**Kick-off: crawling musical toy bee**

Our retail chains want a low-priced floor toy for young children: a battery-driven bee that crawls about by itself, turns away from obstacles, flaps its wings, plays tunes and has a lit tail. They reopen the price every year, so this is a cheap product. Piece count and bench time matter as much as material. Plan for 100,000 a year.

**Play**
- Crawls at 0.2 to 0.3 m/s on fresh cells, on hard floors and thin mats with up to 2 mm of pile.
- Stopped by a wall or chair leg, it leaves on a new heading within three seconds, without help.
- Wings beat between one and two times a second.

**Size and mass**
- Sold in a box of 220 x 180 x 110 mm inside. A parent may fit loose pieces by hand, without tools.
- No more than 320 mm across the spread wings.
- No more than 320 g with cells.

**Power**
- 4.5 V from household cells that any shop sells, at no more than 2.3 W on average.
- Three hours' running on one set.
- One switch that cuts everything.

**Safety**
- EN 71-1 and EN IEC 62115 apply. The cells sit behind a cover that needs a tool, and its fastener must not get lost.
- A child's hand will twist a wing with 0.34 N m, pull a limb with 90 N and push on the back with 110 N. Nothing may break.
- Any piece small enough to swallow must also hold against 90 N. A wing may come off whole if it goes back on.

It lives indoors, gets dropped and sat on, and is wiped with a damp cloth. Processes and suppliers are open.

---

**What the brief comes down to**

The toy must turn by itself at a low price, and a child can seize any moving piece. The governing cases are a blocked bee, a held wing, a 90 N pull on small pieces and 110 N on the back.

**1. Turning away without electronics**

Two motors with bumper switches and a driver would steer, but they add a motor, sensors and wiring. I use one motor and a turntable under the thorax. An upright shaft runs down its centre and drives the wheel axle through a 12:12 mitre pair. Both wheels are fast on the axle. While they roll, their grip holds the turntable's course. When the bee is blocked, a wheel skids and the same pair swings the turntable round until the wheels push another way.

The drive wheels run 92 mm ahead of the rear axle, so the body trails like a cart and straightens after a bump. A motor inside the turntable would twist its leads at every swing. Kept in the body, it needs no lead across a joint.

**2. Cells set the body**

The toy draws 0.5 A (motor 0.3, speaker 0.15, lights 0.045), so three hours take 1.5 Ah. AAA cells hold too little. Three C cells weigh about 200 g and would break the 320 g limit. Three AA cells weigh 69 g.

End to end they take 151 mm. With the 43 mm turntable skirt, that leaves 26 mm of the box for head and tail. Side by side they need a bay of about 56 x 45 mm. The motor lies above them and the turntable ahead.

**3. One motor, 32.4:1**

A 130 motor gives 0.8 mN m at 8,000 rpm, and 2.6 mN m at stall. Stages of 8:24, 10:30 and 10:36 give 247 rpm. On 20 mm tyres that is 0.26 m/s.

| Axis | Needs | Gets |
|---|---|---|
| Turntable | at most 1.4 N wheel load x friction 1 x 9.3 mm = 13 mN m, plus about 1 for the washer | 0.8 x 32.4 x 0.87³ = 17 mN m rated, 55 at stall |
| Drive axle | up to 1.4 N of grip | 15 mN m / 10 mm = 1.5 N |
| Wing crank | 2 N x 3 mm = 6 mN m, or 3 at the upright shaft | shared with the above |

A swing with the wings beating takes at most the rated 17 mN m, so the motor keeps its stall reserve.

Gears are acetal, module 0.5 (0.75 in the mitre pair), and shafts are 2 mm steel, or 2.5 mm for the rear axle, in greased moulded holes. The gearbox halves meet on the middle plane, so each upright shaft is laid into half-round seats.

**4. Wings that a child may hold**

A 10:24 pair turns the crank at 103 rpm, or 1.7 beats a second. With a rigid rod, 0.34 N m on a wing puts 37 N on its 9.3 mm lever and 17 N on one crown tooth. That is about 84 MPa at the root, more than acetal bears.

So the crank only lifts a slider. A spring of 1.2 to 2 N presses the slider down on both levers and raises the wings, and their weight brings them back. The 6 mm stroke turns them 40 degrees. A wing held down leaves the slider clear of the crank, and the child's twist ends on stops in the upper shell.

**5. Wings that fit the box**

Spread, the wings are far wider than the box. Each is a 0.3 mm PET film pinned between an ABS spar and a backing strip, whose fork snaps into the hinge. An off-centre rib under the fork makes each wing fit its own side only. Off the bee, both lie flat on its back.

**6. Shells that close on everything**

Two ABS shells with 1.5 mm walls trap the limbs, hinges, head and tail dome, which saves screws. Each limb has a 10 x 8 mm neck and a 12.6 mm high flange. A 90 N pull over about 50 mm² of cored neck is under 2 MPa. The limbs are cored from below, where it doesn't show.

The face and the red wing pegs are mouldings in their own colours, so they need no paint. The antennae are PP, which bends in a fall.

**7. Small wheels that stay on**

The rear wheels are 12 mm across and could be swallowed. Their hubs are 10 mm long with a 2.4 mm bore, pressed on the knurls of a 2.5 mm axle, whose ends are riveted over them. Their 55 mm track steadies the body, because the turntable rocks about two degrees to keep both drive wheels on the floor. A ridge round the rim holds each drive tyre.

**8. Power, sound and light**

The switch breaks the positive lead. The sound board carries a diode against reversed cells, a resettable fuse, a smaller one for the motor, the melody chip and the speaker's transistor. Eight of the nine leads end in one keyed plug; the ninth joins the cells to the switch. A second board holds three self-flashing LEDs behind the faceted dome. The lid's screw has a 1.8 mm neck, and its 2.6 mm thread cannot fall back through the lid's 2.2 mm hole.

**Making**

- Injection moulding pays at 100,000 a year: ABS for shells, head, limbs, wing frames, gearbox and turntable; acetal for gears and slider; PP for wheels and antennae; TPE for tyres; clear PC for the dome. It asks for draft, even walls and few slides.
- Wing films: die-cut.
- Shafts: cold-headed and knurled steel, nickel-plated.
- Contacts: stamped steel, nickel-plated. Springs: coiled.
- Boards: one copper side.
- Bought: motor, speaker, switch, socket and plug, gear pins, E-clip, nylon washer, screws.

**Assembly and service**

1. Fit contacts, rear axle and wheels to the lower shell. Grip the axle's middle and rivet its ends over the hubs. Then fit the turntable with its washer and E-clip.
2. Build the gearbox on its side: cross shaft and wing gear, upright gears, motor, slider, spring, second half.
3. Screw the gearbox in, slip the mitre pinion on the shaft's square end, lay in the drive axle and close the turntable.
4. Fit switch, speaker and boards, and push the plug in.
5. Lay in head, hinges, limbs and dome. Close the upper shell with four screws from below and one in each flank.
6. Snap the wings in; fit cells and lid.

For service, the mitre pinion slips off its square and the gearbox lifts out whole.

**Check against the brief**

| Target | Verdict |
|---|---|
| 0.2 to 0.3 m/s | Not shown: 0.26 on fresh cells at the motor's rated torque, falling as they drain. Crawling takes less torque, and unloaded the motor would reach 8,000 / (1 - 0.8 / 2.6) = 11,600 rpm, or 0.37 m/s. If the bee measures above 0.3, the gears need a higher reduction |
| 2 mm pile | Clearance met: lowest point 3 mm up. Grip to be tested |
| New heading in 3 s | Missed on slippery floors, where the bee may hang longer: the price of having no sensor. To be tested on others. The tyres need a grippier TPE, chosen by trials on polished floors; it may wear sooner, and its friction must not pass 1 on any floor, or a swing takes more than the motor's rated torque |
| 1 to 2 wing beats a second | Not shown: 1.7 at rated torque, but up to 2.5 unloaded; a higher reduction would slow the wings too |
| Box 220 x 180 x 110 | Met: 194 x 159 x 96 with the wings on the back. They are drawn to plug in and pull out by hand; the force is to be tested |
| 320 mm span | Met: 290 with the wings pushed fully down |
| 320 g | About 270 g estimated; to be weighed |
| 4.5 V, 2.3 W | Voltage met. 0.495 A x 4.5 V = 2.2 W running, but 2.6 W for about a second in each swing; the average in play to be tested |
| Three hours | To be tested |
| One switch | Met |
| Cell cover | Met: captive screw |
| 0.34 N m on a wing | Met by calculation: about 25 MPa at the strip's root, 12 MPa in the lever, where ABS yields at about 40; the hinge's socket to be tested |
| 90 N on a limb | Straight pull met by calculation at the neck. Missed by calculation up or down on a hand: 90 N x 28 mm / 60 mm³ = 42 MPa in the neck, and a twist besides. A foot reaches further out still, so the necks must get thicker. Then a sideways pull on a hand or foot, and the wedged joint, to be tested |
| 90 N on small pieces | To be tested. Pressed on alone, the rear wheels are estimated at 97 N at the loosest fit, which is a thin margin. So the axle stands 1.5 mm out of each hub and is riveted over it, one more stroke at assembly, with its middle gripped so that it doesn't buckle. A head 4 mm wide bears on 6.4 mm² of the hub, so it would take the whole 90 N at 14 MPa |
| 110 N on the back | To be tested. A push on the back's centre line, right above the rear axle, bends that axle with 55 N x 4.3 mm / 1.53 mm³ = 155 MPa. A push to one side loads it more, up to 110 N x 4.3 mm / 1.53 mm³ = 308 MPa above one wheel, which drawn steel wire should bear. That is why the axle is 2.5 mm thick: at 2 mm it would take up to 602 MPa |
| Drops, sitting, damp cloth | To be tested, also for water that enters by the wing slots above the gearbox |
| EN 71-1, EN IEC 62115 | Conformity open: a test house must check the whole toy, with its sound level and the heat of a jammed motor |
| Low price | Not costed: 98 pieces with the cells, 25 of them screws, nine leads and the bench time must be priced |

A jammed motor is another weak spot. A stall draws at most 1.5 A, which only just reaches the common fuse's trip current. So the motor has a smaller fuse of its own, which holds 0.4 A, just above the 0.39 A of a swing, and trips at 0.8 A, well below its 1.3 A stall. Tripping must be proved on fresh and tired cells, and holding in a warm room. The fuse's resistance slows the motor a little, so the speed must be measured with it in place. Until it trips, a jammed motor heats up in a child's hands.

To the buyer: the model that follows doesn't have the grippier tyres or the thicker limb necks yet. They hold up its release, because without them the bee may miss its three seconds or lose a limb. So does the proof that the motor's fuse trips, because that fuse protects the child.

design.py (build123d, millimetres) builds the pieces and their assembly, and ends with product, the parts list, where each made piece names the folder of its shop programs. Its other words: bodies: what moves as one, the first standing still; joins: how the copies of a body hold; joints: a tree, each at 0 in the pose drawn; stops: copies that meet at the end of a range; couples: gears, screws, belts and cables; followers: pushed along until they touch; rolls: how it runs on the floor; springs: their two ends; cables: drawn only; order: each copy with the way it comes from, and how far; show: about six seconds of the product at work; along: threaded on before the wire is fixed; yearly: how many are made in a year; spec: the ratings, loads, sizes and flows of such a product; turn: leaves its place by turning; drives: what moves each axis. Part 1 of 3:

FILE: design.py
"""Crawling musical toy bee: bump-and-go drive, flapping wings, tunes and a lit tail.

x points forward, y to the bee's left, z up; the origin lies on the floor under the turntable.
"""

import math
from bisect import bisect
from functools import cache
from itertools import accumulate

from build123d import *


# ---------------------------------------------------------------- moulding and fastening
WALL, DRAFT, SHUT_OFF = 1.5, 0.7, 3.5  # the last where the mould's halves shut on each other
ROOT_R = 0.7  # in the inside corners of housings
SHAFT_D, SHAFT_CHAMFER, RUN_BORE = 2, 0.3, 2.12
PRESS_BORE, SMOOTH_BORE = 1.92, 1.95  # pressed on a knurl, and on a plain pin
SHOULDER_D, SHOULDER_T = 4, 0.7  # upset on a shaft, for a gear to stop on
BIG_SCREW, BIG_PILOT, BIG_CLEAR = 2.6, 2.1, 2.9
SMALL_SCREW, SMALL_PILOT, SMALL_CLEAR = 2.3, 1.85, 2.6
SCREW_L, SCREW_FLANGE_D, POST_D = 8, 7, 2 * SMALL_SCREW

# ---------------------------------------------------------------- body
SPLIT_Z, SPLIT_RISE = 37, 0.07  # the shells meet on a plane that rises toward the tail
# Rows: x, half width, top, bottom, fullness above, fullness below. Each list ends in a crease.
ABDOMEN = [
    [(-115.5, 20, 65, 25, 2, 2), (-113, 22.8, 67.7, 22.7, 2.05, 2.05), (-108, 27.6, 71.8, 19.7, 2.1, 2.2),
     (-101.5, 32.2, 75.4, 17.4, 2.15, 2.3), (-94.5, 35.8, 77.7, 16, 2.15, 2.4), (-87.5, 37.6, 78.3, 15.5, 2.15, 2.4)],
    [(-83, 39, 79.3, 15, 2.15, 2.4), (-78.5, 39.4, 79.2, 15, 2.15, 2.4), (-74, 39.1, 78.5, 15, 2.15, 2.4), (-69.7, 38, 77, 15.5, 2.15, 2.4)],
    [(-65, 38.8, 77.8, 15, 2.15, 2.4), (-60, 38.6, 77.6, 15, 2.2, 2.4), (-55, 37.8, 76.6, 15, 2.2, 2.4), (-50.2, 36.5, 74.7, 15.5, 2.2, 2.4)],
    [(-46, 37, 75, 15, 2.25, 2.4), (-41, 36.6, 73.7, 15, 2.3, 2.4), (-36.5, 35.9, 71.6, 15, 2.35, 2.4), (-32, 34.8, 69, 15.5, 2.4, 2.4)]]
THORAX = [
    [(-30, 34.7, 68.8, 15.5, 2.45, 2.4), (-28, 33.3, 67.2, 16, 2.6, 2.4), (-26.8, 30.5, 64.3, 17, 2.9, 2.5)],
    [(-13, 30.4, 64.2, 17, 2.9, 2.5), (0.3, 29.8, 64, 17, 2.9, 2.5)],
    [(0.9, 32, 65.6, 16, 2.8, 2.5)],
    [(5, 32.1, 66.8, 16, 2.7, 2.5), (9.7, 31.8, 67.8, 16, 2.6, 2.5)],
    [(10.5, 31.4, 67.5, 16.4, 2.6, 2.5), (10.9, 30.4, 66.6, 17.4, 2.6, 2.5)]]
THORAX_ROOM = [
    [(-30.3, 33, 67, 17.2, 2.45, 2.4), (-28.7, 31.4, 65.4, 17.7, 2.6, 2.4), (-27.7, 29, 62.8, 18.5, 2.9, 2.5)],
    [(-13, 28.9, 62.7, 18.5, 2.9, 2.5), (1.9, 28.3, 62.5, 18.5, 2.9, 2.5)],
    [(2.5, 30.5, 64.5, 17.5, 2.8, 2.5)],
    [(9.3, 30.2, 66.1, 17.6, 2.6, 2.5)]]
TAIL_X, COLLAR_X = ABDOMEN[0][0][0], THORAX[-1][-1][0]
SKIRT_R, SKIRT_Z, WELL_Z = 21.5, 4.7, 21
SKIRT_RIB = (0.5, 21.9, 10.3, 2.6)  # x, y, lower end, diameter
WELL_TOP = WELL_Z + WALL
SHELL_SCREWS = [(5, 24.3, 46), (-78, 29.3, 54)]  # x, y, height where the bosses meet
FLANK_X, FLANK_Y, FLANK_D = -39.3, 34.1, 5.8  # the screw in each flank, sunk on the shells' seam
FLANK_Z = SPLIT_Z - SPLIT_RISE * FLANK_X
LOCATORS = [(-20, 28.9), (-68.5, 36.7), (-98, 32.4)]  # x and inner half width at the locating ribs
NECK_Y, NECK_Z, HOOK_X = 16, (28, 52), THORAX_ROOM[-1][-1][0] - 0.4  # the head's hooks

# ---------------------------------------------------------------- battery bay, for three IEC LR6 (AA) cells
CELL_D, CELL_L, CELL_PITCH, CELL_Z = 14.3, 50.3, 14.9, 23
BAY_X, BAY_Y, BAY_ROOF = (-86.5, -30.2), 22.6, 30.4
BELLY_Z, LID_Z = 13, (14.2, 15.6)
LID_LAP, LID_SCREW_X, LID_TAB_Y, LID_TAB_W = 0.7, -26.5, 6, 8
LID_SCREW_L, LID_SCREW_NECK, LID_HOLE = 10, (1.8, 4), 2.2  # the screw's thread is wider than the lid's hole, so it stays in the lid
CONTACT_T, CONTACT_H, CONTACT_PAD = 0.3, 14.4, 0.6
BRIDGE_W, TERMINAL_W, BARB = 28.2, 13.3, 0.3
DIMPLE_D, DIMPLE_H = 2.5, 0.35  # it reaches the shortest plus pip, while the lips hold a reversed cell off
CONTACT_FACE = CONTACT_PAD + CONTACT_T
CELL_SEAT = CONTACT_FACE + DIMPLE_H
CELL_SPRING_D, CELL_SPRING_WIRE, CELL_SPRING_COILS, CELL_SPRING_FREE = 4.8, 0.45, 4, 8.3  # 4.2 to 5.9 N on cells of 49.2 to 50.5
CELL_SPRING_L = BAY_X[1] - BAY_X[0] - CELL_SEAT - CELL_L - CONTACT_FACE
SPIGOT_D, SPIGOT_H = 3, 0.35  # embossed in a contact, it centres the spring
TAG_W, TAG_L, TAG_HOLE = 3, 5.5, 1.2

# ---------------------------------------------------------------- head
HEAD_Z, HEAD_W, HEAD_UP, HEAD_DOWN, HEAD_FULL = 44, 34, 32, 25, 2.3
HOOD_X, SEAM_X, HOOD_EDGE_X = 11.5, 31, 40
JAW_X, JAW_DROP, JAW_ANGLE = 21.5, 3.5, 25  # the jaw deepens from this x to the seam, over this angle to each side
HOOD_BACK = [  # x, half width, top, bottom
    [(HOOD_X, 28.4, 68.7, 23.7), (12.2, 29.3, 69.6, 23.5), (13.4, 29.5, 69.8, 23.4)],
    [(17, 31.3, 72.3, 23.2), (21.5, 32.7, 74.3, 22.9), (26, 33.4, 75.3, 21.2), (SEAM_X, 33.8, 75.8, 19.2)]]
HOOD_BACK_ROOM = [(13, 27.7, 67.9, 25), (17, 29.6, 70.6, 24.7), (21.5, 31.1, 72.7, 24.4), (26, 31.9, 73.8, 22.8), (SEAM_X + 0.5, 32.4, 74.4, 20.6)]
CROWN = [(SEAM_X, 1), (35, 0.99), (39, 0.968), (43, 0.922), (47, 0.838), (50.5, 0.7), (53, 0.52), (54.5, 0.3), (55.1, 0.1)]  # x, size
HAIRLINE = [(0, 56), (3.7, 60), (8.1, 63.9), (14.5, 67.1), (21, 67.9), (27, 65.8), (30.6, 61), (32, 53.5), (32.2, 45), (31.8, 36), (26.8, 27), (15.4, 20.3), (0, 16.4)]  # y, z at the hood's edge
HAIRLINE_APEX = 15  # the opening flares from this x
FACE_SET = WALL + 0.2
SWELLS = [(19.3, 37.8, 11, 10, 6.7), (-19.3, 37.8, 11, 10, 6.7), (0, 18.5, 7.5, 4.5, 10), (0, 26, 15, 6, 7), (0, 37, 8, 6, 3)]  # cheeks, chin, lips, muzzle: y, z, width, height, rise
NOSE_Z, NOSE = 42.2, [(52.5, 7.6, 5.4), (56, 7.4, 5.2), (58.7, 6.9, 4.8), (60.9, 5.8, 4), (62.6, 4, 2.7), (63.4, 2.1, 1.4), (63.6, 0.7, 0.5)]  # x, half width, half height
EYE_AT, EYE, EYE_TURN = (51.7, 12, 53), (1.6, 4, 5.4), (0, -15, 14)
MOUTH_X, MOUTH_Z, MOUTH_W, MOUTH_LIPS = 55.5, 31.2, 5.8, (0.9, 4.6)  # x of its floor, z of its corners, half width, how far the upper and the lower lip dip below them
FACE_SCREW = (41, 11, 46)
FACE_FLAT_Z = 73.4  # a flat on top of the rim keeps the gate clear of the hood
ANTENNA_AT, ANTENNA_PATH = (SEAM_X, 4.6, 76.1), [(-0.6, -2.5), (1.8, 3.5), (8, 9), (17, 11.7)]
ANTENNA_D, BALL_D, BALL_AT = 5.4, 9.6, (19, 12)
ANTENNA_NECK, ANTENNA_GRIP = 5.2, 2.7
ANTENNA_FOOT, ANTENNA_SCREW_DROP = ((-1.6, 1.6), 6.6, 15.2), 12  # the foot's x, width and depth under the hood's top

# ---------------------------------------------------------------- limbs; rows: x, y, heading, half width, half height
ARM_X, ARM_Z, ARM_FALL = -9.5, 36.8, 0.16
ARM = [
    [(-9.5, 30, 90, 7.8, 7.3), (-9.3, 33.5, 90, 9, 8.4), (-8.7, 37.5, 88, 8.8, 8.1), (-8.1, 40.5, 86, 8, 7.3), (-7.9, 42.2, 86, 7.2, 6.6)],
    [(-7.8, 42.6, 86, 6.1, 5.8)],
    [(-7, 46.5, 78, 6.3, 5.9), (-5, 50.8, 52, 6.9, 5.9), (0, 54, 28, 6.2, 5.6), (7, 56, 12, 5.6, 5.1), (14, 56.6, 5, 4.9, 4.4),
     (20, 57, 3, 5.5, 4.2), (26, 58.2, 12, 7, 4), (31, 60.2, 18, 6.8, 3.4), (35, 61.6, 18, 6, 2.2)]]
FINGERS, FINGER_D, FINGER_PITCH, FINGER_L = 4, 3.4, 3, (4.6, 5.8, 5.8, 4.8)
THUMB = ((22.5, 54.6), (28, 49.8), 4.2)
LEG_X, LEG_Z = -58, 41
LEG = [  # thigh, knee and shin; cuff; shoe, its toe turned outward; sole
    [(LEG_X, 38.1, 83, 6.8, 6.3), (-58.5, 43, 92, 6.3, 6), (-59.1, 48.5, 100, 6.3, 6), (-60.1, 54.4, 126, 6.9, 6.3),
     (-65.8, 57.4, 151, 5.5, 5.4), (-71.6, 60.2, 154, 4.5, 4.5), (-77.9, 63.3, 154, 3.7, 3.7)],
    [(-78.1, 63.4, 154, 4.3, 4.3), (-79.1, 63.9, 154, 4.7, 4.7), (-80.1, 64.4, 154, 4.3, 4.3)],
    [(-80.9, 65.5, 156, 6.6, 5.4), (-82, 66.5, 159, 8.8, 6.5), (-83.5, 67.5, 163, 10.4, 7.3), (-85.3, 68.4, 166, 11.1, 7.7), (-87.3, 68.9, 166, 10.5, 7.2)],
    [(-87.6, 69, 166, 10.8, 7.5), (-88.5, 69.2, 166, 10.7, 7.4), (-89.3, 69.4, 166, 9.8, 6.6)]]
LIMB_SEATS = [(ARM_X, 28.2), (LEG_X, 35.2)]  # x, and y of the face inside the shells
LIMB_NECK, LIMB_CORE, LIMB_FLANGE, LIMB_RIB = (10, 8), 4.4, (2.2, 12.6), 1.1  # neck: width, height; flange: thickness, height
ARM_RIBS = [(-8.8, 37.6, 25), (-7.6, 43, -30), (-6.2, 48.6, 5), (-1.5, 53.3, -85), (6, 55.8, -50)]  # x, y, turn: they stiffen the groove against twisting
LEG_RIBS = [(-58.9, 47, 35), (-60.4, 54, 30), (-67.5, 58.2, 85)]
SHOE_SLOTS, SHOE_SLOT_W = [(-5, 4.2, 4.2), (0, 5.2, 4.8), (5, 3.6, 4.2)], 2.6  # from heel to toe: place along the sole, length, height; they core the shoe

# ---------------------------------------------------------------- tail dome
DOME_Z, DOME_R, DOME_X, DOME_FLANGE_R = 45, 17.8, -112.2, 19.2
DOME_FLANGE_X = (-113.6, -112.3)
DOME_FACETS = [(14, 76), (14, 60), (14, 44), (14, 29), (7, 14)]  # corners in a ring, its angle from the tip

# ---------------------------------------------------------------- wings
HINGE_Y, HINGE_Z, HINGE_X, HINGE_R, HINGE_EDGE, HINGE_GAP = 18.5, 59, (-27.5, 2), 6.6, 0.9, 0.2
HINGE_PIN_D, HINGE_PIN_L, HINGE_UNDER, POCKET_Y = 3, 2.8, 3.8, 4.2
SILL = [(22, 50), (22, 57.6), (26.45, 57.6), (27.8, 50)]  # y, z: the shell rises to a blunt edge under each hinge
HINGE_NOTCH = (1, 3.6, 62.4)  # in the shell, over each end pin: length, width, floor
LEVER_L, LEVER_X, LEVER_H = 9.3, (-17, -12.5), 3.3
LEVER_PIN_D, LEVER_PIN_END = 2.8, -9.3
WING_RANGE = (-2, 47)  # the lever meets a pad in the roof; the nub meets the edge of the slot
NUB_X, NUB_T, NUB = -1.6, 2.8, [(-0.6, 3), (5.5, 3), (5.4, 10), (3.1, 10)]
WING_AT, WING_RISE, WING_DROOP = (-14, HINGE_Y, 61.3), 22, 4
WING = Location(WING_AT) * Rot(WING_RISE, 0, 0) * Rot(0, -WING_DROOP, 0)  # the left film's middle plane
HINGE = Pos(0, HINGE_Y, HINGE_Z) * Rot(WING_RISE, 0, 0)
FILM_IN_HINGE = HINGE.inverse() * WING
FILM_T, SPAR_T, STRIP_T = 0.3, 2.3, 2
SMALL_LOBE = [(-2, 6), (-14, 7.5), (-30, 10.3), (-45, 13.5), (-58, 17), (-70, 22.5), (-80, 31.5), (-84, 41.5)]
LARGE_LOBE = [SMALL_LOBE[-1], (-88.5, 51), (-94.5, 68), (-98.5, 86), (-98.5, 106), (-92, 123), (-78, 132), (-60.5, 130), (-44.5, 119.5), (-30.5, 103), (-19, 84), (-7.5, 61.5)]
FILM_EDGE = [LARGE_LOBE[-1], (-3.2, 53), (1.6, 42), (6.8, 27), (10.2, 14), (11, 6)]
SPAR = [(-3.6, 4.7), (-5.6, 20), (-8.5, 35), (-11.8, 46), (-13.9, 55.5), (-12, 60.8), (-6.6, 61.8), (-1.6, 56.6), (4, 43), (9.5, 27), (13, 14), (14.7, 3.6)]
LIP_W, LIP_END = 1.8, 53
PEGS, PEG_D, PEG_HEAD = [(2.5, 16.5), (-2.4, 37.3), (-8.5, 55.8)], 3, (6.6, 1.8)
PEG_SINK = 0.6  # the rim of each dome is sunk in the spar
FILM_HOLE = PEG_D + 0.2
FORK_X, FORK_Y, PRONG_W, FORK_SLIT, FORK_BARB = (-2.5, 11), (-1.6, 13.5), 2.2, 1.1, 0.55
# The rib under a strip lies off the fork's middle, so a wing fits its own side only; its nose runs on into the hinge's inner wall
KEEL_X, KEEL_T, KEEL_NOSE, KEEL_END = (3, FORK_X[1] - PRONG_W - FORK_SLIT), 2, -6.7, (0, 33)

# ---------------------------------------------------------------- drive, all of it
MODULE, BACKLASH, SHIFT = 0.5, 0.07, 0.2
MOTOR_TEETH, CROWN_TEETH, PINION_TEETH, SPUR_TEETH, OUTPUT_TEETH = 8, 24, 10, 30, 36
MITRE_MODULE, MITRE_TEETH, MITRE_FRONT, MITRE_BACK, MITRE_HUB = 0.75, 12, 2.9, 5.2, 6.8
CROWN_R = (5.8, 6.9)
SPUR_T, OUTPUT_HUB_D = 2, 6.5
SPUR_X = -MODULE * (PINION_TEETH + OUTPUT_TEETH) / 2
CROWN_X = SPUR_X - MODULE * (PINION_TEETH + SPUR_TEETH) / 2
MOTOR_X, MOTOR_Z, MOTOR_CAN, MOTOR_SHAFT_L = -35, 41.5, (25, 20, 15), 9.5  # 130 motor
MOTOR_TAG_Y, MOTOR_PINION_AT, MOTOR_PINION_L = 7, 4, 4.5
GEAR_Z, SPUR_Z, SHELF_Z = 29.8, 33.2, (36, 37.4)
PIN_Z, PIN_L, PIN_PLAY = 27.8, (10, 16), 0.2  # the gears' pins take the end thrust in their seats
UPRIGHT_Z, UPRIGHT_L, TOP_PINION_Z = 11.7, 29, 37.6
UPRIGHT_SHOULDER_Z = SHELF_Z[0] - 0.2 - SHOULDER_T
SQUARE, SQUARE_CORNER, SQUARE_L = 1.5, 0.2, 5.5  # the upright shaft's lower end, on which the mitre pinion slips
CROSS_Z, CROSS_Y, CROSS_L, WING_GEAR_T = 45.5, 2, 13.3, 1.25
CRANK_R, CRANK_PIN_D = 3, 3
SLIDER_X, SLIDER_Y, SLIDER_Z, SLIDER_PLAY = (-12, -9), 5.6, (45.2, 61.8), 0.1  # at the top of its stroke
SLIDER_EAR_Y, SLIDER_FOOT_Y, SLIDER_SEAT_Z, OVERTRAVEL = 11.6, 1.5, 49.3, 0.4
SPRING_D, SPRING_WIRE, SPRING_COILS, SPRING_FREE = 5, 0.35, 11, 26  # 1.2 to 2 N; the wings ask 0.5 to 1 N
SPRING_X, SPRING_TOP = SLIDER_X[0] - 0.3 - SPRING_D / 2, 60.6
BOX_Y, BOX_WALL, TOWER_Y, SPINE_Y, TOWER_TOP, GUIDE_TOP = 11.6, 1.4, 7.2, 4.2, 55.4, 62
BOX_REAR = MOTOR_X - MOTOR_CAN[0] - 2.3
BOX = [(11.2, 28.2), (-8.5, 28.2), (-8.5, 26.5), (-26.8, 26.5), (-26.8, 32.3), (BOX_REAR, 32.3), (BOX_REAR, 50.7), (-33.3, 50.7), (-33.3, 46.1),
       (-23.3, 46.1), (-23.3, 42.6), (-17.8, 42.6), (-17.8, 41.6), (-12.3, 41.6), (-12.3, SHELF_Z[1]), (11.2, SHELF_Z[1])]
TOWER = [(8.9, 37), (-13.5, 37), (-13.5, GUIDE_TOP), (-7.5, GUIDE_TOP), (-7.5, TOWER_TOP), (8.9, TOWER_TOP)]  # round wing gear and slider
SPINE = [(-13, 41.4), (-23.8, 41.4), (-23.8, 45.4), (-19, 45.4), (-19, GUIDE_TOP), (-13, GUIDE_TOP)]  # round the spring and the crown gear's pin
BOX_LAYERS = [(BOX, BOX_Y), (TOWER, TOWER_Y), (SPINE, SPINE_Y)]
GEAR_ROOM = [(9.8, 29.6), (-25.3, 29.6), (-25.3, 33.8), (-33.4, 33.8), (-33.4, 44.7), (-24.7, 44.7), (-24.7, 41.2), (-19, 41.2), (-19, 40.2),
             (-13.7, 40.2), (-13.7, SHELF_Z[0]), (9.8, SHELF_Z[0])]
BOX_LUGS, LUG_T = [(0, TOWER_TOP + 2.9, 3), (-57, 53.6, 3), (8.5, 25.5, 2.6)], 2.6  # x, z, radius
EARS, EAR_Y, EAR_T = [(-52, 1, 38.5), (-6, 1, 29.2), (-21, -1, 29.2)], 15.5, 2  # x, side, z of the underside
WHEEL_D, RIM_D, RIDGE, TYRE_STRETCH = 20, 16, (1.2, 0.6), 0.6  # a ridge round the rim keeps the tyre on: width, height
WHEEL_Y, TYRE_Y = (MITRE_HUB, 12.1), (7.3, 11.3)  # the hub stands out beyond the tyre
AXLE_Z, AXLE_L = WHEEL_D / 2, 29
TABLE_R, TABLE_Z, TABLE_WALL, TABLE_SCREW_X = 18.7, (3, 19), 1.4, 12.5
HUB_D, HUB_TOP, GROOVE_D, GROOVE_Z = 7, 27.8, 5, (25.2, 26)  # the groove takes a DIN 6799 E-clip
CLIP, WASHER = (11, 0.7), (14, 7.4, 1.6)  # DIN 6799 - 5 and DIN 125 - 7.4
REAR_X, REAR_D, REAR_Y = -92, 12, (25, 30)
REAR_AXLE_D, REAR_RIVET = 2.5, 1.5  # the axle stands out of each hub by the latter, to be riveted over it
REAR_HUB_L, REAR_BORE = 10, 2.4  # a long, tight hub keeps the small wheel on its knurl against a child's pull
REAR_L = 2 * (REAR_Y[0] + REAR_HUB_L + REAR_RIVET)
REAR_LUG_Y, REAR_BOSS_D = (21.6, 24.1), 4.5  # a boss on each lug keeps the wheel clear of it

# ---------------------------------------------------------------- electrics, all of them
SPEAKER_X, SPEAKER_Z, SPEAKER_D, SPEAKER_RIM, SPEAKER_SCREW_Y = -94, 33, 27, 2.2, 15.9
SWITCH_AT, SWITCH, SWITCH_TRAVEL, SWITCH_PITCH, KNOB_L = (-60.5, 28.2, 28), (12.7, 6.7, 6.4), 3, 4.7, 9
SWITCH_SCREWS = [SWITCH_AT[0] + s * (SWITCH[0] / 2 + 2.5) for s in (1, -1)]
BOARD_T, BOARD_CORNER = 1.6, 1
SOUND_AT, SOUND_BOARD, SOUND_HOLE_Y = (-77, 0, 50), (26, 30), 11.5
SOCKET_AT, SOCKET, SOCKET_PITCH, SOCKET_HOLE, SOCKET_LEG = (-9.6, 0), (4.5, 17.9, 6), 2, 0.75, 0.64
POLES = ("cells +", "motor +", "light +", "speaker +", "speaker -", "light -", "motor -", "cells -")
POLE_Y = {pole: ((len(POLES) - 1) / 2 - k) * SOCKET_PITCH for k, pole in enumerate(POLES)}
PLUG_GRIP = 2  # how far a plug stands out of its socket
LIGHT_AT, LIGHT_BOARD = (-100.7, 0, 47), (28, 16)
LEDS, LED_PITCH, LED_HOLE = [(-7, -2.5), (0, -2.5), (7, -2.5)], 2.54, 0.9
LIGHT_PADS, PAD_HOLE = [(-10, 5), (10, 5)], 0.85


# ================================================================ features that many pieces share
def slope(angle):
    return math.tan(math.radians(angle))


def split_z(x):
    return SPLIT_Z - SPLIT_RISE * x


PARTING = Plane((0, 0, SPLIT_Z), x_dir=(1, 0, -SPLIT_RISE), z_dir=(SPLIT_RISE, 0, 1))
UP, DOWN, LEFT, RIGHT, FORE, AFT = (0, 0, 1), (0, 0, -1), (0, 1, 0), (0, -1, 0), (1, 0, 0), (-1, 0, 0)
SIDES = (1, -1)


def pin(at, way, length, d, draft=0.0):
    """A round pin from at along way, which narrows by its draft (widens, if that is negative)."""
    plane = Plane(at, z_dir=way)
    if not draft:
        return Solid.make_cylinder(d / 2, length, plane)
    return Solid.make_cone(d / 2, d / 2 - length * slope(draft), length, plane)


def pilot(at, way, depth, d):
    """A tapping screw's hole, d across at half the depth that the screw bites."""
    return pin(at, way, depth, d + 0.05, 0.5)


def prism(points, way, length, draft=0.0):
    """A polygon in space, drawn out along way with draft."""
    face = Face(Wire.make_polygon(points))
    face = face if face.normal_at().dot(Vector(way)) > 0 else -face
    if not draft:
        return Solid.extrude(face, Vector(way) * length)
    corners, grown = [Vector(p) for p in points], []
    turn = 1 if sum((a.cross(b) for a, b in zip(corners, corners[1:] + corners[:1])), Vector()).dot(Vector(way)) > 0 else -1
    for a, b, c in zip(corners[-1:] + corners[:-1], corners, corners[1:] + corners[:1]):
        u, v = (Vector(way).cross(e.normalized()) * turn for e in (b - a, c - b))
        grown.append(b + (u + v) * (length * slope(draft) / (1 + u.dot(v))) + Vector(way) * length)
    walls = [Face(Wire.make_polygon([a, b, d, c])) for a, b, c, d in zip(corners, corners[1:] + corners[:1], grown, grown[1:] + grown[:1])]
    return Solid(Shell([face, *walls, Face(Wire.make_polygon(grown))])).fix()


def block(x, y, z, draft=0.0, along="z"):
    """A block between pairs of x, y and z. It narrows by its draft from the first value of the pair named to the second."""
    spans, k = [x, y, z], "xyz".index(along)
    corners = []
    for i, j in ((0, 0), (1, 0), (1, 1), (0, 1)):
        p = [0, 0, 0]
        p[k], p[(k + 1) % 3], p[(k + 2) % 3] = spans[k][0], spans[(k + 1) % 3][i], spans[(k + 2) % 3][j]
        corners.append(tuple(p))
    length = spans[k][1] - spans[k][0]
    return prism(corners, tuple(math.copysign(1, length) * (i == k) for i in range(3)), abs(length), draft)


def rounded(solid, way, radius=ROOT_R):
    """A room or a housing, its edges rounded at the end that lies farthest along way."""
    return solid.fillet(radius, solid.edges().group_by(Axis((0, 0, 0), way))[-1])


def about(middle, width):
    return middle - width / 2, middle + width / 2


def both(*solids):
    """Each feature of the left side, and its mirror image."""
    return [*solids, *(s.mirror(Plane.XZ) for s in solids)]


def ellipsoid(at, radii, turn=(0, 0, 0)):
    ball = Solid.make_sphere(1, Plane(origin=(0, 0, 0), x_dir=AFT, z_dir=UP))
    stretch = Matrix([[radii[0], 0, 0, 0], [0, radii[1], 0, 0], [0, 0, radii[2], 0], [0, 0, 0, 1]])
    return Location(at, turn) * ball.transform_geometry(stretch)


def lofted(runs):
    """One solid through runs of sections: smooth within a run, creased where the next begins."""
    faces = []
    for k, run in enumerate(runs):
        faces += Shell.make_loft([runs[k - 1][-1], *run] if k else run).faces()
    return Solid(Shell([*faces, Face(runs[0][0]), Face(runs[-1][-1])])).fix()


def eased(rows, parts):
    """More rows between the given ones, on curves that never overshoot them."""
    if len(rows) < 6:
        return rows
    rates = [[v - u for u, v in zip(a, b)] for a, b in zip(rows, rows[1:])]
    slopes = [rates[0], *([2 * p * q / (p + q) if p * q > 0 else 0 for p, q in zip(a, b)] for a, b in zip(rates, rates[1:])), rates[-1]]
    return [*(tuple((1 + 2 * t) * (1 - t) ** 2 * a + t * (1 - t) ** 2 * p + t * t * (3 - 2 * t) * b + t * t * (t - 1) * q
                    for a, b, p, q in zip(rows[k], rows[k + 1], slopes[k], slopes[k + 1]))
              for k in range(len(rows) - 1) for t in (i / parts for i in range(parts))), rows[-1]]


def other_hand(left):
    with BuildPart() as part:
        add(left.mirror(Plane.XZ))
    return part.part


# ================================================================ body
def arch(x, w, mid, peak, n, tilt):
    """Half a section across x: w to each side at height mid, rising or falling to peak, n full, leaning by tilt."""
    high = peak - mid
    lean = slope(2.5) * abs(high)
    turns = [k * math.pi / 400 for k in range(401)]
    rise = [abs(math.sin(t)) ** (2 / n) if 0 < k < 400 else 0 for k, t in enumerate(turns)]
    fine = [Vector(x + tilt * high * r, (w - lean * r) * math.copysign(abs(math.cos(t)) ** (2 / n), math.cos(t)), mid + high * r) for t, r in zip(turns, rise)]
    run = [0, *accumulate((b - a).length for a, b in zip(fine, fine[1:]))]
    spots = [(bisect(run, s := run[-1] * k / 12) - 1, s) for k in range(1, 12)]
    points = [fine[0], *(fine[i] + (fine[i + 1] - fine[i]) * ((s - run[i]) / (run[i + 1] - run[i])) for i, s in spots), fine[-1]]
    ways = [Vector(way * high * tilt, -lean, way * high).normalized() * (run[-1] / 12) for way in (1, -1)]
    return Wire([Edge.make_spline(points, ways, parameters=list(range(13)), scale=False), Edge.make_line(points[-1], points[0])])


def half_body(runs, side, past, front_lean):
    """The body above (side 1) or below (-1) the shells' seam, and past it by a little. Its end walls lean for draft."""
    def tilt(x):
        return slope(DRAFT) * (side if x < TAIL_X + 2 else front_lean if x > COLLAR_X - 2 else 0)
    return lofted([[arch(x, w, split_z(x) - side * past, top if side > 0 else bottom, above if side > 0 else below, tilt(x))
                    for x, w, top, bottom, above, below in run] for run in runs])


@cache
def body_skin(side):
    return half_body(ABDOMEN + THORAX, side, 0.4, -1)


@cache
def body_room(side, grown=0.0):
    """The room inside a shell: the abdomen less its wall, then the thorax."""
    rows, runs = [r for run in ABDOMEN for r in run], []
    for run in ABDOMEN:
        runs.append([])
        for row in run:
            k = rows.index(row)
            a, b = rows[max(k - 1, 0)], rows[min(k + 1, len(rows) - 1)]
            rates = [(b[i] - a[i]) / (b[0] - a[0]) for i in (1, 2, 3)]
            shift = WALL * (k == 0)
            sizes = [row[i] + shift * rate + way * WALL * math.hypot(1, rate) for i, rate, way in zip((1, 2, 3), rates, (-1, -1, 1))]
            runs[-1].append((row[0] + shift + 0.7 * (k == 1), *(s + 0.7 * (k == 1) * rate for s, rate in zip(sizes, rates)), *row[4:]))
    ends = {TAIL_X + WALL: -grown, THORAX_ROOM[-1][-1][0]: grown}
    runs = [[(x + ends.get(x, 0), w + grown, top + grown, bottom - grown, *n) for x, w, top, bottom, *n in run] for run in runs + THORAX_ROOM]
    return half_body(runs, side, 0.8 + grown, -side)


def limb_seat(x, y, side):
    """A flat seat for a limb's flange. In the lower shell three ribs make it a tapered pocket, in which the flange wedges; a notch clears the flange's gate."""
    z, wide, back = (split_z(x) - side, split_z(x) + side * 22), LIMB_NECK[0] + 0.3, y - LIMB_FLANGE[0] + 0.01
    if side > 0:
        return block(about(x, wide + 2 * LIMB_RIB), (y + 0.05, y + 6), z, -DRAFT)
    notch = block(about(x, 3.6), (back - 2 * LIMB_RIB, back + 1), (z[0] + 1, split_z(x) - 2.6), DRAFT)
    return block(about(x, wide + 2 * LIMB_RIB), (back - LIMB_RIB, y + 6), z, -DRAFT).cut(block(about(x, wide), (back, y), z, DRAFT), notch)


def shell_fittings(side):
    """Inside both shells: the dome's keeper and the seats of the limbs."""
    x = DOME_FLANGE_X[1] + 0.45
    return [block((x, x + WALL), (-30, 30), (DOME_Z - side, DOME_Z + side * 28), -0.6).cut(pin((x - 1, 0, DOME_Z), FORE, 4, 2 * DOME_R - 2.4)),
            *both(*(limb_seat(x, y, side) for x, y in LIMB_SEATS))]


def dome_opening():
    """Half in each shell."""
    return pin((TAIL_X - 2, 0, DOME_Z), FORE, 4.4, 2 * DOME_R + 0.3)


def limb_notches(side):
    """Half in each shell: the openings for the limbs' necks and flanges."""
    (wide, high), (thick, tall), notches = LIMB_NECK, LIMB_FLANGE, []
    for x, y in LIMB_SEATS:
        z = split_z(x)
        notches += [block(about(x, wide + 0.22), (y - 0.9, y + 6), (z - side, z + side * (high / 2 + 0.02)), SHUT_OFF),
                    block(about(x, wide + 0.3), (y - thick + 0.01, y + 0.05 * (side > 0)), (z - side, z + side * (tall / 2 + 0.2)), DRAFT)]
    return both(*notches)


def hinge_seats():
    """x of the two ribs that carry a wing hinge's end pins."""
    return HINGE_X[0] - 1.4, HINGE_X[1] + 1.4


def hinge_bores():
    return both(*(pin((x - 1.6, HINGE_Y, HINGE_Z), FORE, 3.3, HINGE_PIN_D + 0.25) for x in hinge_seats()))


def hinge_slots():
    """The opening for each hinge, with a notch at both ends."""
    (rear, front), (length, wide, floor) = (HINGE_X[0] - 0.3, HINGE_X[1] + 0.3), HINGE_NOTCH
    return both(block((rear, front), (HINGE_Y - HINGE_R + 0.4, HINGE_Y + HINGE_R + HINGE_GAP), (51, 72), -DRAFT),
                block((rear - length, front + length), about(HINGE_Y, wide), (floor, 72), -DRAFT))


def neck_opening(side):
    return block((COLLAR_X - 2.6, COLLAR_X + 2), about(0, 2 * NECK_Y + 0.3), (NECK_Z[side > 0] + side * 0.15, SPLIT_Z - side * 3), -SHUT_OFF)


def flank_recess():
    return pin((FLANK_X, FLANK_Y, FLANK_Z), LEFT, 4, FLANK_D, -1), pin((FLANK_X, FLANK_Y + 0.5, FLANK_Z), RIGHT, 2.2, SMALL_CLEAR)


@cache
def make_upper_shell():
    light_top = LIGHT_AT[2] + LIGHT_BOARD[1] / 2 + 0.2
    wing_stop = HINGE_Z + LEVER_H / 2 - LEVER_L * slope(WING_RANGE[0])
    inside = [*shell_fittings(1), *both(block(about(FLANK_X, FLANK_D + 2.4), (FLANK_Y - 1.3, FLANK_Y + 5), (SPLIT_Z, 62), -0.5)),
              *both(*(pin((x, y, z), UP, 22, 2 * BIG_SCREW, -DRAFT) for x, y, z in SHELL_SCREWS)),
              *both(*(block(about(x - way * 0.2, 1.8), about(HINGE_Y, 6), (HINGE_Z, 72), -DRAFT) for x, way in zip(hinge_seats(), SIDES))),
              block(about(hinge_seats()[0] - 0.2, 1.2), about(0, 2 * HINGE_Y - 5), (HINGE_Z + 1, 72), -0.5),  # it bridges the roof between the slots
              *both(block((hinge_seats()[0] - 0.7, HINGE_X[0]), (HINGE_Y + 3, 32), (54, 70), -DRAFT)),
              *both(block(LEVER_X, about(HINGE_Y - LEVER_L, 1.3), (wing_stop, 70), -DRAFT)),
              block(about(LIGHT_AT[0] - BOARD_T / 2, 7), about(0, 1.3), (light_top, 80), -0.5)]
    tongue = block(about(FLANK_X, FLANK_D + 1), (FLANK_Y - 1.3, FLANK_Y), (FLANK_Z + 1, FLANK_Z - FLANK_D), 0.5)  # under the flank screw's head
    tongue &= pin((FLANK_X, FLANK_Y + 1, FLANK_Z + 0.3), RIGHT, 3, FLANK_D + 0.4)
    with BuildPart() as shell:
        add(body_skin(1))
        split(bisect_by=PARTING, keep=Keep.TOP)
        add(both(prism([(HINGE_X[0] - 1, y, z) for y, z in SILL], FORE, HINGE_X[1] - HINGE_X[0] + 1)))
        add(body_room(1).cut(*inside), mode=Mode.SUBTRACT)
        add(both(tongue))
        add([dome_opening(), *limb_notches(1), neck_opening(1), *hinge_slots(), *hinge_bores()], mode=Mode.SUBTRACT)
        add(block(about(sum(SLIDER_X) / 2, 3.8), about(0, 2 * SLIDER_EAR_Y + 2), (HINGE_Z, SLIDER_Z[1] + OVERTRAVEL + 0.1)), mode=Mode.SUBTRACT)  # room for the slider
        add([*both(*flank_recess()), *both(*(pilot((x, y, z), UP, 10, BIG_PILOT) for x, y, z in SHELL_SCREWS))], mode=Mode.SUBTRACT)
    return shell.part


def contact_places():
    """Each contact plate: x of its bay wall, the way it faces, its middle in y, its width."""
    return [(BAY_X[0], 1, CELL_PITCH, TERMINAL_W), (BAY_X[0], 1, -CELL_PITCH / 2, BRIDGE_W),
            (BAY_X[1], -1, CELL_PITCH / 2, BRIDGE_W), (BAY_X[1], -1, -CELL_PITCH, TERMINAL_W)]


@cache
def battery_bay():
    """The room for cells, contacts and lid. Pads behind the contacts and lips before them make their slots."""
    ribs, lip_end = [], CELL_Z - 3
    for x, way, y, w in contact_places():
        ribs.append(block(sorted((x - way, x + way * CONTACT_PAD)), about(y, w - 4.6), (BAY_ROOF + 0.1, LID_Z[1] - 1), 0.5))
    for x, way in zip(BAY_X, SIDES):
        for y in (-1.5 * CELL_PITCH, way * CELL_PITCH / 2, 1.5 * CELL_PITCH):
            out = 1.5 * math.copysign(abs(y) > CELL_PITCH, y)
            ribs.append(block(sorted((x - way, x + way * 1.5)), about(y + out / 2, 1.45 + abs(out)), (BAY_ROOF + 0.1, lip_end), 0.5))
            ribs.append(block(sorted((x + way * 0.95, x + way * 2.05)), about(y, 3.6), (BAY_ROOF + 0.1, lip_end), 0.5))
    ribs += both(block((BAY_X[0] + 8, BAY_X[1] - 8), about(CELL_PITCH / 2, 1.2), (BAY_ROOF + 0.1, CELL_Z + 3.6), DRAFT))
    lap = LID_LAP + 0.2
    return block(BAY_X, about(0, 2 * BAY_Y), (BAY_ROOF, LID_Z[1] - 0.5), -0.5).cut(*ribs).fuse(
        block((BAY_X[0] - lap, BAY_X[1] + lap), about(0, 2 * (BAY_Y + lap)), (LID_Z[1], BELLY_Z - 1), -DRAFT),
        block((BAY_X[1], LID_SCREW_X + 3.6), about(0, 7.4), (LID_Z[1], BELLY_Z - 1), -DRAFT),
        *both(block((BAY_X[0] - 1.85, BAY_X[0] - 0.5), about(LID_TAB_Y, LID_TAB_W + 0.6), (LID_Z[1] + 0.5, BELLY_Z - 1))))


@cache
def belly_pockets():
    """All that opens to the underside of the lower shell."""
    sx, sy, sz = SWITCH_AT
    well = rounded(pin((0, 0, SKIRT_Z - 1), UP, WELL_Z - SKIRT_Z + 1, 2 * (SKIRT_R - WALL), 1), UP).cut(pin((0, 0, TABLE_Z[1] + WASHER[2]), UP, 3, HUB_D + 3.4))
    return [well, pin((0, 0, TABLE_Z[1]), UP, GROOVE_Z[0] - TABLE_Z[1], HUB_D + 0.22, 0.5), battery_bay(),
            *(block(sorted((x + way * 0.25, x + way * 1.25)), about(y, TAG_W + 0.6), (BAY_ROOF - 0.5, BAY_ROOF + 2))
              for x, way, y, w in contact_places() if w == TERMINAL_W),
            pilot((LID_SCREW_X, 0, LID_Z[0]), UP, LID_SCREW_L + 0.7, BIG_PILOT),
            *both(*(pin((x, y, z - WALL), DOWN, z - 14, 5.4, -0.5) for x, y, z in SHELL_SCREWS)),
            *both(*(pin((x, y, z - 2), UP, 2, BIG_CLEAR) for x, y, z in SHELL_SCREWS)),
            block(about(sx, SWITCH[0] - 0.2), about(sy, SWITCH[1] + 0.4), (sz - 1.4, 14), -DRAFT),
            block(about(sx, SWITCH_TRAVEL + 3.8), about(sy, 3.6), (sz - 2, sz))]


def grille():
    """Sound holes under the speaker."""
    return [pin((SPEAKER_X + dx, y, 12), UP, 12, 2.2) for dx, ys in ((-2.8, (-8, -4, 0, 4, 8)), (-6, (-6, -2, 2, 6)), (-9.2, (-4, 0, 4))) for y in ys]


def side_holes():
    """Across the lower shell's left side: the flank screw's pilot and the rear axle's bearing."""
    return pilot((FLANK_X, FLANK_Y - 1, FLANK_Z), RIGHT, 5.9, SMALL_PILOT), pin((REAR_X, REAR_Y[0], REAR_D / 2), RIGHT, REAR_Y[0] - REAR_LUG_Y[0] + 0.6, REAR_AXLE_D + 0.2)


def belly():
    """What stands out below the body: the turntable's skirt with its two ribs, the bevelled plinth of the battery bay, and the rear axle's lugs with two webs between them."""
    lug = [(REAR_X - 2.8, BELLY_Z + 0.5), (REAR_X - 2.5, 4.6), (REAR_X - 1.2, 3.3), (REAR_X + 1.2, 3.3), (REAR_X + 2.5, 4.6), (REAR_X + 2.8, BELLY_Z + 0.5)]
    cheek = block(about(REAR_X, 8), REAR_LUG_Y, (BELLY_Z + 0.5, 2), DRAFT)
    bevel = [(BAY_Y - 3, BELLY_Z), (BAY_Y - 1.8, LID_Z[0]), (BAY_Y + 1.5, LID_Z[0]), (BAY_Y + 3, LID_Z[0] + 2), (BAY_Y + 3, BELLY_Z)]
    plinth = block((REAR_X - 3.2, BAY_X[1] + 2.3), about(0, 2 * BAY_Y + 4.6), (BELLY_Z, 27), -DRAFT)
    return [pin((0, 0, WELL_TOP), DOWN, WELL_TOP - SKIRT_Z, 2 * SKIRT_R + 0.3, DRAFT),
            *both(pin(SKIRT_RIB[:3], UP, 15, SKIRT_RIB[3], -DRAFT)),
            plinth.cut(*both(prism([(BAY_X[0], y, z) for y, z in bevel], FORE, 60))),
            block((BAY_X[1], -SKIRT_R + 1), about(0, 10.4), (BELLY_Z, 19), -DRAFT),
            *both(cheek & prism([(x, 0, z) for x, z in lug], LEFT, REAR_Y[0]), pin((REAR_X, REAR_Y[0] - 0.2, REAR_D / 2), RIGHT, 1.5, REAR_BOSS_D)),
            *(block(about(REAR_X + s * 1.9, 1.35), about(0, sum(REAR_LUG_Y)), (BELLY_Z + 0.5, REAR_D / 2 + 1.5), 0.5) for s in SIDES)]


def trough():
    """The room inside the plinth, behind the battery bay."""
    return block((REAR_X - 1.8, BAY_X[0]), about(0, 2 * BAY_Y + 1.6), (LID_Z[0] - 0.1, 30), -DRAFT)


def gearbox_opening():
    return block((COLLAR_X - 2.6, COLLAR_X + 2), about(0, 18), (WELL_TOP, NECK_Z[0] + 1), -SHUT_OFF)

@cache
def make_lower_shell():
    sx, sy, sz = SWITCH_AT
    lx, light_low = LIGHT_AT[0] - BOARD_T / 2, LIGHT_AT[2] - LIGHT_BOARD[1] / 2
    speaker_top, floor = SPEAKER_Z + SPEAKER_RIM, BELLY_Z + 1
    ring = pin((SPEAKER_X, 0, SPEAKER_Z), DOWN, SPEAKER_Z - floor, SPEAKER_D, -DRAFT).cut(pin((SPEAKER_X, 0, SPEAKER_Z), DOWN, 25, SPEAKER_D - 2.4, 1))
    low = [*shell_fittings(-1), ring,
           pin((0, 0, WELL_TOP), DOWN, 10, 2 * SKIRT_R - 0.3, -DRAFT), pin((0, 0, GROOVE_Z[0] - 0.2), DOWN, 3, HUB_D + 3.4),
           block((BAY_X[0] - WALL, BAY_X[1] + WALL), about(0, 2 * (BAY_Y + WALL)), (BAY_ROOF + 1.4, BELLY_Z), -0.5),
           pin((LID_SCREW_X, 0, LID_Z[0] + LID_SCREW_L + 1.9), DOWN, LID_SCREW_L + 1.7, 2 * BIG_SCREW, -DRAFT),
           block((BAY_X[1] + 1, LID_SCREW_X), about(0, 4.4), (LID_Z[0] + 10, floor), -DRAFT),
           *(pin((x, s * EAR_Y, z), DOWN, 14, POST_D, -DRAFT) for x, s, z in EARS),
           block(about(sx, SWITCH[0] + 2.8), (BAY_Y + 1, sy + SWITCH[1] / 2 + 1.6), (sz + 3, floor), -DRAFT),
           *(pin((x, sy, sz + SWITCH[2]), DOWN, 16, POST_D, -0.5) for x in SWITCH_SCREWS),
           *both(pin((SPEAKER_X, SPEAKER_SCREW_Y, speaker_top), DOWN, speaker_top - floor, POST_D, -0.5),
                 block((SHELL_SCREWS[0][0], COLLAR_X), about(SHELL_SCREWS[0][1], 5.2), (SPLIT_Z + 1, floor), -0.5),
                 block(about(SHELL_SCREWS[1][0], 5.2), (BAY_Y + 1, SHELL_SCREWS[1][1]), (BAY_ROOF + 1, floor), -0.5),
                 block(about(SPEAKER_X, 3.6), (SPEAKER_D / 2 - 0.6, SPEAKER_SCREW_Y), (SPEAKER_Z - 0.3, floor), -0.5),
                 block(about(lx + 0.3, 3.4), (11.3, LIGHT_BOARD[0] / 2), (SPEAKER_Z - 0.3, floor), -0.5)),
           *(block(about(SPEAKER_X + s * (SPEAKER_D / 2 + 0.4), 2.2), about(0, 4), (speaker_top, floor), -0.5) for s in SIDES),
           *both(*(block(about(x, 1.2), (w - 2.6, w + 4), (split_z(x), 20), -0.5) for x, w in LOCATORS))]
    tall = both(*(pin((x, y, z), DOWN, z - floor, 7.8, -0.5) for x, y, z in SHELL_SCREWS),
                block(about(FLANK_X, POST_D), (FLANK_Y - 6.4, FLANK_Y - 1.45), (FLANK_Z + 3, floor), -0.5),
                *(block(about(x, 1.4), about(HINGE_Y, 5.4), (HINGE_Z, floor), -0.5) for x in hinge_seats()),
                *(block(sorted((x, x + way * 3.4)), about(HINGE_Y, 1), (50, floor), -0.5) for x, way in zip(hinge_seats(), SIDES)),
                *(block(about(x, 1.2), (w - 2.6, w - 0.5), (split_z(x) + 2, split_z(x) - 2)) for x, w in LOCATORS),
                pin((SOUND_AT[0], SOUND_HOLE_Y, SOUND_AT[2]), DOWN, SOUND_AT[2] - BAY_ROOF, POST_D, -0.5),
                block(about(lx, 4.2), about(LIGHT_BOARD[0] / 2 + 0.4, 3), (light_low + 14, floor), -0.5))
    with BuildPart() as shell:
        add(body_skin(-1))
        split(bisect_by=PARTING, keep=Keep.BOTTOM)
        add(belly())
        add(body_room(-1).fuse(trough()).cut(*low, *tall), mode=Mode.SUBTRACT)
        add([t.split(PARTING, Keep.TOP) for t in tall])
        add([dome_opening(), *limb_notches(-1), neck_opening(-1), *hinge_bores(), gearbox_opening(),
             block(about(sx, SWITCH[0] + 0.2), about(sy, SWITCH[1] + 0.2), (sz, sz + 4), -DRAFT),
             block(about(lx, BOARD_T + 0.15), about(0, LIGHT_BOARD[0] + 0.3), (light_low, light_low + 15), -0.5),
             pin((SPEAKER_X, 0, SPEAKER_Z), UP, 3, SPEAKER_D + 0.3, -DRAFT),
             *(pilot((x, s * EAR_Y, z), DOWN, 6.7, SMALL_PILOT) for x, s, z in EARS),
             *(pilot((x, sy, sz + SWITCH[2]), DOWN, SCREW_L + 0.7, SMALL_PILOT) for x in SWITCH_SCREWS),
             *both(pilot((SPEAKER_X, SPEAKER_SCREW_Y, speaker_top), DOWN, 11, SMALL_PILOT),
                   pilot((SOUND_AT[0], SOUND_HOLE_Y, SOUND_AT[2]), DOWN, 12, SMALL_PILOT))], mode=Mode.SUBTRACT)
        add([*belly_pockets(), *grille(), *both(*side_holes(), flank_recess()[0])], mode=Mode.SUBTRACT)
    return shell.part


@cache
def make_battery_lid():
    low, top = LID_Z
    with BuildPart() as lid:
        with BuildSketch(Plane.XY.offset(low)):
            with Locations((sum(BAY_X) / 2, 0)):
                RectangleRounded(BAY_X[1] - BAY_X[0] + 2 * LID_LAP, 2 * (BAY_Y + LID_LAP), 1)
            with Locations((LID_SCREW_X - 3, 0)):
                SlotOverall(12.4, 6.8)
            with Locations(*((BAY_X[0] - 1.5, s * LID_TAB_Y) for s in SIDES)):
                RectangleRounded(4.6, LID_TAB_W, 0.8)
            with Locations((LID_SCREW_X, 0)):
                Circle(LID_HOLE / 2, mode=Mode.SUBTRACT)
        extrude(amount=top - low)
        add(both(block((BAY_X[0] + 8, BAY_X[1] - 8), about(CELL_PITCH / 2, 1.4), (top, top + 2.8), DRAFT)))
        add([block(about(BAY_X[1] - 5 - 2.8 * k, 1.3), about(0, 14), (low, low - 0.5)) for k in range(3)])
    return lid.part


@cache
def make_tail_dome():
    radius, rings = DOME_R + 0.4, []
    for k, (count, angle) in enumerate(DOME_FACETS):
        r, x = radius * math.sin(math.radians(angle)), DOME_X - radius * math.cos(math.radians(angle))
        rings.append([(a := (i + k % 2 / 2) / count, Vector(x, r * math.cos(math.tau * a), DOME_Z + r * math.sin(math.tau * a))) for i in range(count + 1)])
    facets = [Face(Wire.make_polygon([p for _, p in rings[0][:-1]]))]
    for outer, inner in zip(rings, rings[1:]):
        i = j = 0
        while i < len(outer) - 1 or j < len(inner) - 1:
            step_outer = j == len(inner) - 1 or i < len(outer) - 1 and outer[i][0] + outer[i + 1][0] <= inner[j][0] + inner[j + 1][0]
            facets.append(Face(Wire.make_polygon([outer[i][1], inner[j][1], outer[i + 1][1] if step_outer else inner[j + 1][1]])))
            i, j = i + step_outer, j + (not step_outer)
    facets += [Face(Wire.make_polygon([a, b, (DOME_X - radius, 0, DOME_Z)])) for (_, a), (_, b) in zip(rings[-1], rings[-1][1:])]
    back, front = DOME_FLANGE_X
    with BuildPart() as dome:
        add(Solid(Shell(facets)).fix())
        add([pin((back, 0, DOME_Z), AFT, back - rings[0][0][1].X, 2 * DOME_R, DRAFT), pin((back, 0, DOME_Z), FORE, front - back, 2 * DOME_FLANGE_R)])
        with Locations((DOME_X, 0, DOME_Z)):
            Sphere(DOME_R - WALL, mode=Mode.SUBTRACT)
    return dome.part


# ================================================================ head
def head_ring(x, w, top, bottom, relief=None):
    points, count = [], 48
    jaw = JAW_DROP / HEAD_DOWN * min(max((x - JAW_X) / (SEAM_X - JAW_X), 0), 1)
    for k in range(count):
        c, s = math.cos(t := math.tau * k / count - math.pi / 2), math.sin(t)
        r = (abs(c) ** HEAD_FULL + abs(s) ** HEAD_FULL) ** (-1 / HEAD_FULL) * (1 + jaw * math.exp(-(360 * min(k, count - k) / count / JAW_ANGLE) ** 2))
        y, z = w * r * c, HEAD_Z + r * s * (top - HEAD_Z if s > 0 else HEAD_Z - bottom)
        points.append((x + (relief(x, y, z) if relief else 0), y, z))
    return Wire([Edge.make_spline(points, periodic=True, parameters=list(range(count + 1)))])


def crown_rows(inset):
    """The front of the head, set in by inset."""
    rows = []
    for k, (x, size) in enumerate(CROWN):
        a, b = CROWN[max(k - 1, 0)], CROWN[min(k + 1, len(CROWN) - 1)]
        steep = math.atan2((a[1] - b[1]) * HEAD_UP, b[0] - a[0]) * (k > 1)
        less = inset * math.cos(steep)
        rows.append((x - inset * math.sin(steep), HEAD_W * size - less, HEAD_Z + HEAD_UP * size - less, HEAD_Z - HEAD_DOWN * size + less))
    return rows


def face_relief(x, y, z):
    """How far cheeks, lip and chin stand forward; they fade out toward the hood."""
    f = min(max((x - HOOD_EDGE_X + 1) / 7, 0), 1)
    return f * f * (3 - 2 * f) * sum(h * math.exp(-((y - b) / wide) ** 2 - ((z - c) / high) ** 2) for b, c, wide, high, h in SWELLS)


@cache
def crown(inset):
    rows = [(x - 0.5 * (k == 0 and inset > 0), *rest) for k, (x, *rest) in enumerate(crown_rows(inset))]
    return lofted([[head_ring(*row) for row in eased(rows, 2)]])


@cache
def face_form(inset, first):
    *rows, (x, *tip) = eased(crown_rows(inset)[first:], 2)
    return lofted([[*(head_ring(*row, face_relief) for row in rows), head_ring(x + face_relief(x, 0, HEAD_Z), *tip)]])


def nose(rows):
    return lofted([[Wire([Edge.make_ellipse(w, h, Plane((x, 0, NOSE_Z), x_dir=LEFT, z_dir=FORE))]) for x, w, h in rows]])


def mouth():
    """The open smile."""
    w, (upper, lower) = MOUTH_W, MOUTH_LIPS
    with BuildPart() as smile:
        with BuildSketch(Plane((MOUTH_X, 0, MOUTH_Z), x_dir=LEFT, z_dir=FORE)) as lips:
            with BuildLine():
                ThreePointArc((-w, 0), (0, -lower), (w, 0))
                ThreePointArc((-w, 0), (0, -upper), (w, 0))
            make_face()
            fillet(lips.vertices(), 0.35)
        extrude(amount=4, dir=FORE)
    return smile.part


def antenna_notches():
    """Half in each part of the hood: a round hole for the antenna's neck."""
    x, y, z = ANTENNA_AT
    return both(pin((x, y, z + 1), DOWN, ANTENNA_GRIP + 1.5, ANTENNA_NECK + 0.15))


def antenna_boss():
    """Where an antenna's foot is screwed to the back of the hood."""
    return Vector(ANTENNA_AT) + Vector(ANTENNA_FOOT[0][0], 0, -ANTENNA_SCREW_DROP)


def face_opening():
    """The heart-shaped opening in the hood, a cone through the hairline."""
    def heart(x):
        size = (x - HAIRLINE_APEX) / (HOOD_EDGE_X - HAIRLINE_APEX)
        points = [*HAIRLINE, *((-y, z) for y, z in HAIRLINE[-2::-1])]
        return Wire([Edge.make_spline([(x, y * size, HEAD_Z + (z - HEAD_Z) * size) for y, z in points])])
    return Solid.make_loft([heart(SEAM_X + 3), heart(CROWN[-1][0] + 2)], ruled=True)


def face_screw_holes():
    x, y, z = FACE_SCREW
    return both(pin((x - WALL, y, z), AFT, x - WALL - HOOD_X + 1, 5.4, -0.5), pin((x - 2, y, z), FORE, 2, BIG_CLEAR))


@cache
def make_hood_back():
    x, y, z = FACE_SCREW
    tubes = both(pin((x, y, z), AFT, x - HOOD_X - 1, 7.8, -0.5))
    _, w, top, bottom = HOOD_BACK_ROOM[-1]
    rim, bottom = (SEAM_X, SEAM_X - 14), bottom - JAW_DROP * (HEAD_Z - bottom) / HEAD_DOWN
    ribs = [*both(block(rim, (w - 2.6, w + 2), about(HEAD_Z, 1.2), -0.5, "x")),
            block(rim, about(0, 1.2), (bottom - 3, bottom + 2.8), -0.5, "x"), block(rim, about(0, 1.2), (top - 2.6, top + 2), -0.5, "x")]
    tips, boss = (SEAM_X - 1, SEAM_X + 2), antenna_boss()
    ribs += both(pin(boss, AFT, boss.X - HOOD_X - 1, POST_D, -0.5), block((boss.X, HOOD_X + 1), about(boss.Y, 0.9), (boss.Z, top + 2), -0.5, "x"))
    with BuildPart() as hood:
        add(lofted([[head_ring(*row) for row in run] for run in HOOD_BACK]))
        add(lofted([[head_ring(*row) for row in HOOD_BACK_ROOM]]).cut(*tubes, *ribs), mode=Mode.SUBTRACT)
        add([t.split(Plane.YZ.offset(SEAM_X), Keep.TOP) for t in tubes])
        add([*both(block(tips, (w - 2.6, w - 0.2), about(HEAD_Z, 1.2))), block(tips, about(0, 1.2), (bottom + 0.3, bottom + 2.8)),
             block(tips, about(0, 1.2), (top - 2.6, top - 0.2))])
        add(both(block((HOOD_X, HOOK_X - WALL), (NECK_Y - WALL, NECK_Y), NECK_Z, 0.5, "x"),
                 *(block(x, (NECK_Y - 1, NECK_Y + 2.5), about(sum(NECK_Z) / 2, 23.8)) for x in ((HOOK_X - WALL, HOOK_X), (COLLAR_X + 0.25, HOOD_X)))))
        add([*face_screw_holes(), *antenna_notches(), *both(pilot(boss, AFT, 7.5, SMALL_PILOT))], mode=Mode.SUBTRACT)
    return hood.part


@cache
def make_hood_front():
    opening = face_opening()
    with BuildPart() as hood:
        add(crown(0))
        add(opening, mode=Mode.SUBTRACT)
        add(crown(WALL), mode=Mode.SUBTRACT)
        add(antenna_notches(), mode=Mode.SUBTRACT)
    return hood.part


@cache
def make_face_mask():
    x, y, z = FACE_SCREW
    bosses = both(pin((x, y, z), FORE, 16, 2 * BIG_SCREW, -0.5))
    nose_room, smile = nose([(x - WALL - (k == 0), w * 0.78, h * 0.72) for k, (x, w, h) in enumerate(NOSE)]), mouth()
    pad = block((MOUTH_X - WALL, MOUTH_X + 1), about(0, 2 * (MOUTH_W + 1)), (MOUTH_Z - MOUTH_LIPS[1] - WALL, MOUTH_Z + 1), -DRAFT, "x")  # behind the mouth
    with BuildPart() as face:
        add(face_form(FACE_SET, 1))
        split(bisect_by=Plane((CROWN[1][0], 0, FACE_FLAT_Z), z_dir=(slope(1), 0, 1)), keep=Keep.BOTTOM)
        add([nose(NOSE), *both(ellipsoid(EYE_AT, EYE, EYE_TURN))])
        add(smile, mode=Mode.SUBTRACT)
        add(nose_room, mode=Mode.SUBTRACT)
        add(face_form(FACE_SET + WALL + 0.3, 0).cut(*bosses, pad), mode=Mode.SUBTRACT)
        add(both(pilot((x, y, z), FORE, 11.4, BIG_PILOT)), mode=Mode.SUBTRACT)
    return face.part


@cache
def make_left_antenna():
    with BuildPart() as antenna:
        with BuildLine() as stalk:
            Spline(*((0, y, z) for y, z in ANTENNA_PATH))
        with BuildSketch(Plane(stalk.line @ 0, x_dir=FORE, z_dir=stalk.line % 0)):
            Circle(ANTENNA_D / 2)
        sweep()
        split(bisect_by=Plane.XY)
        with Locations(Plane.YZ * Pos(BALL_AT)):
            Sphere(BALL_D / 2)
        with BuildSketch(Plane.YZ.offset(-0.2)):  # cored from behind
            SlotArc(Edge.make_three_point_arc(*(tuple(stalk.line @ t)[1:] for t in (0.2, 0.46, 0.72))), 1.7)
        extrude(amount=-ANTENNA_D, mode=Mode.SUBTRACT)
        add(pin((BALL_D / 2 - 2.6, *BALL_AT), AFT, BALL_D, 4.2, -2), mode=Mode.SUBTRACT)
        (back, front), wide, depth = ANTENNA_FOOT  # neck and foot
        add(pin((0, 0, 0), DOWN, ANTENNA_GRIP, ANTENNA_NECK))
        add(block((back, front), about(0, wide), (-depth, -ANTENNA_GRIP)))
        add(pin((back, 0, -ANTENNA_SCREW_DROP), FORE, front - back, SMALL_CLEAR), mode=Mode.SUBTRACT)
    return antenna.part


def make_right_antenna():
    return other_hand(make_left_antenna())
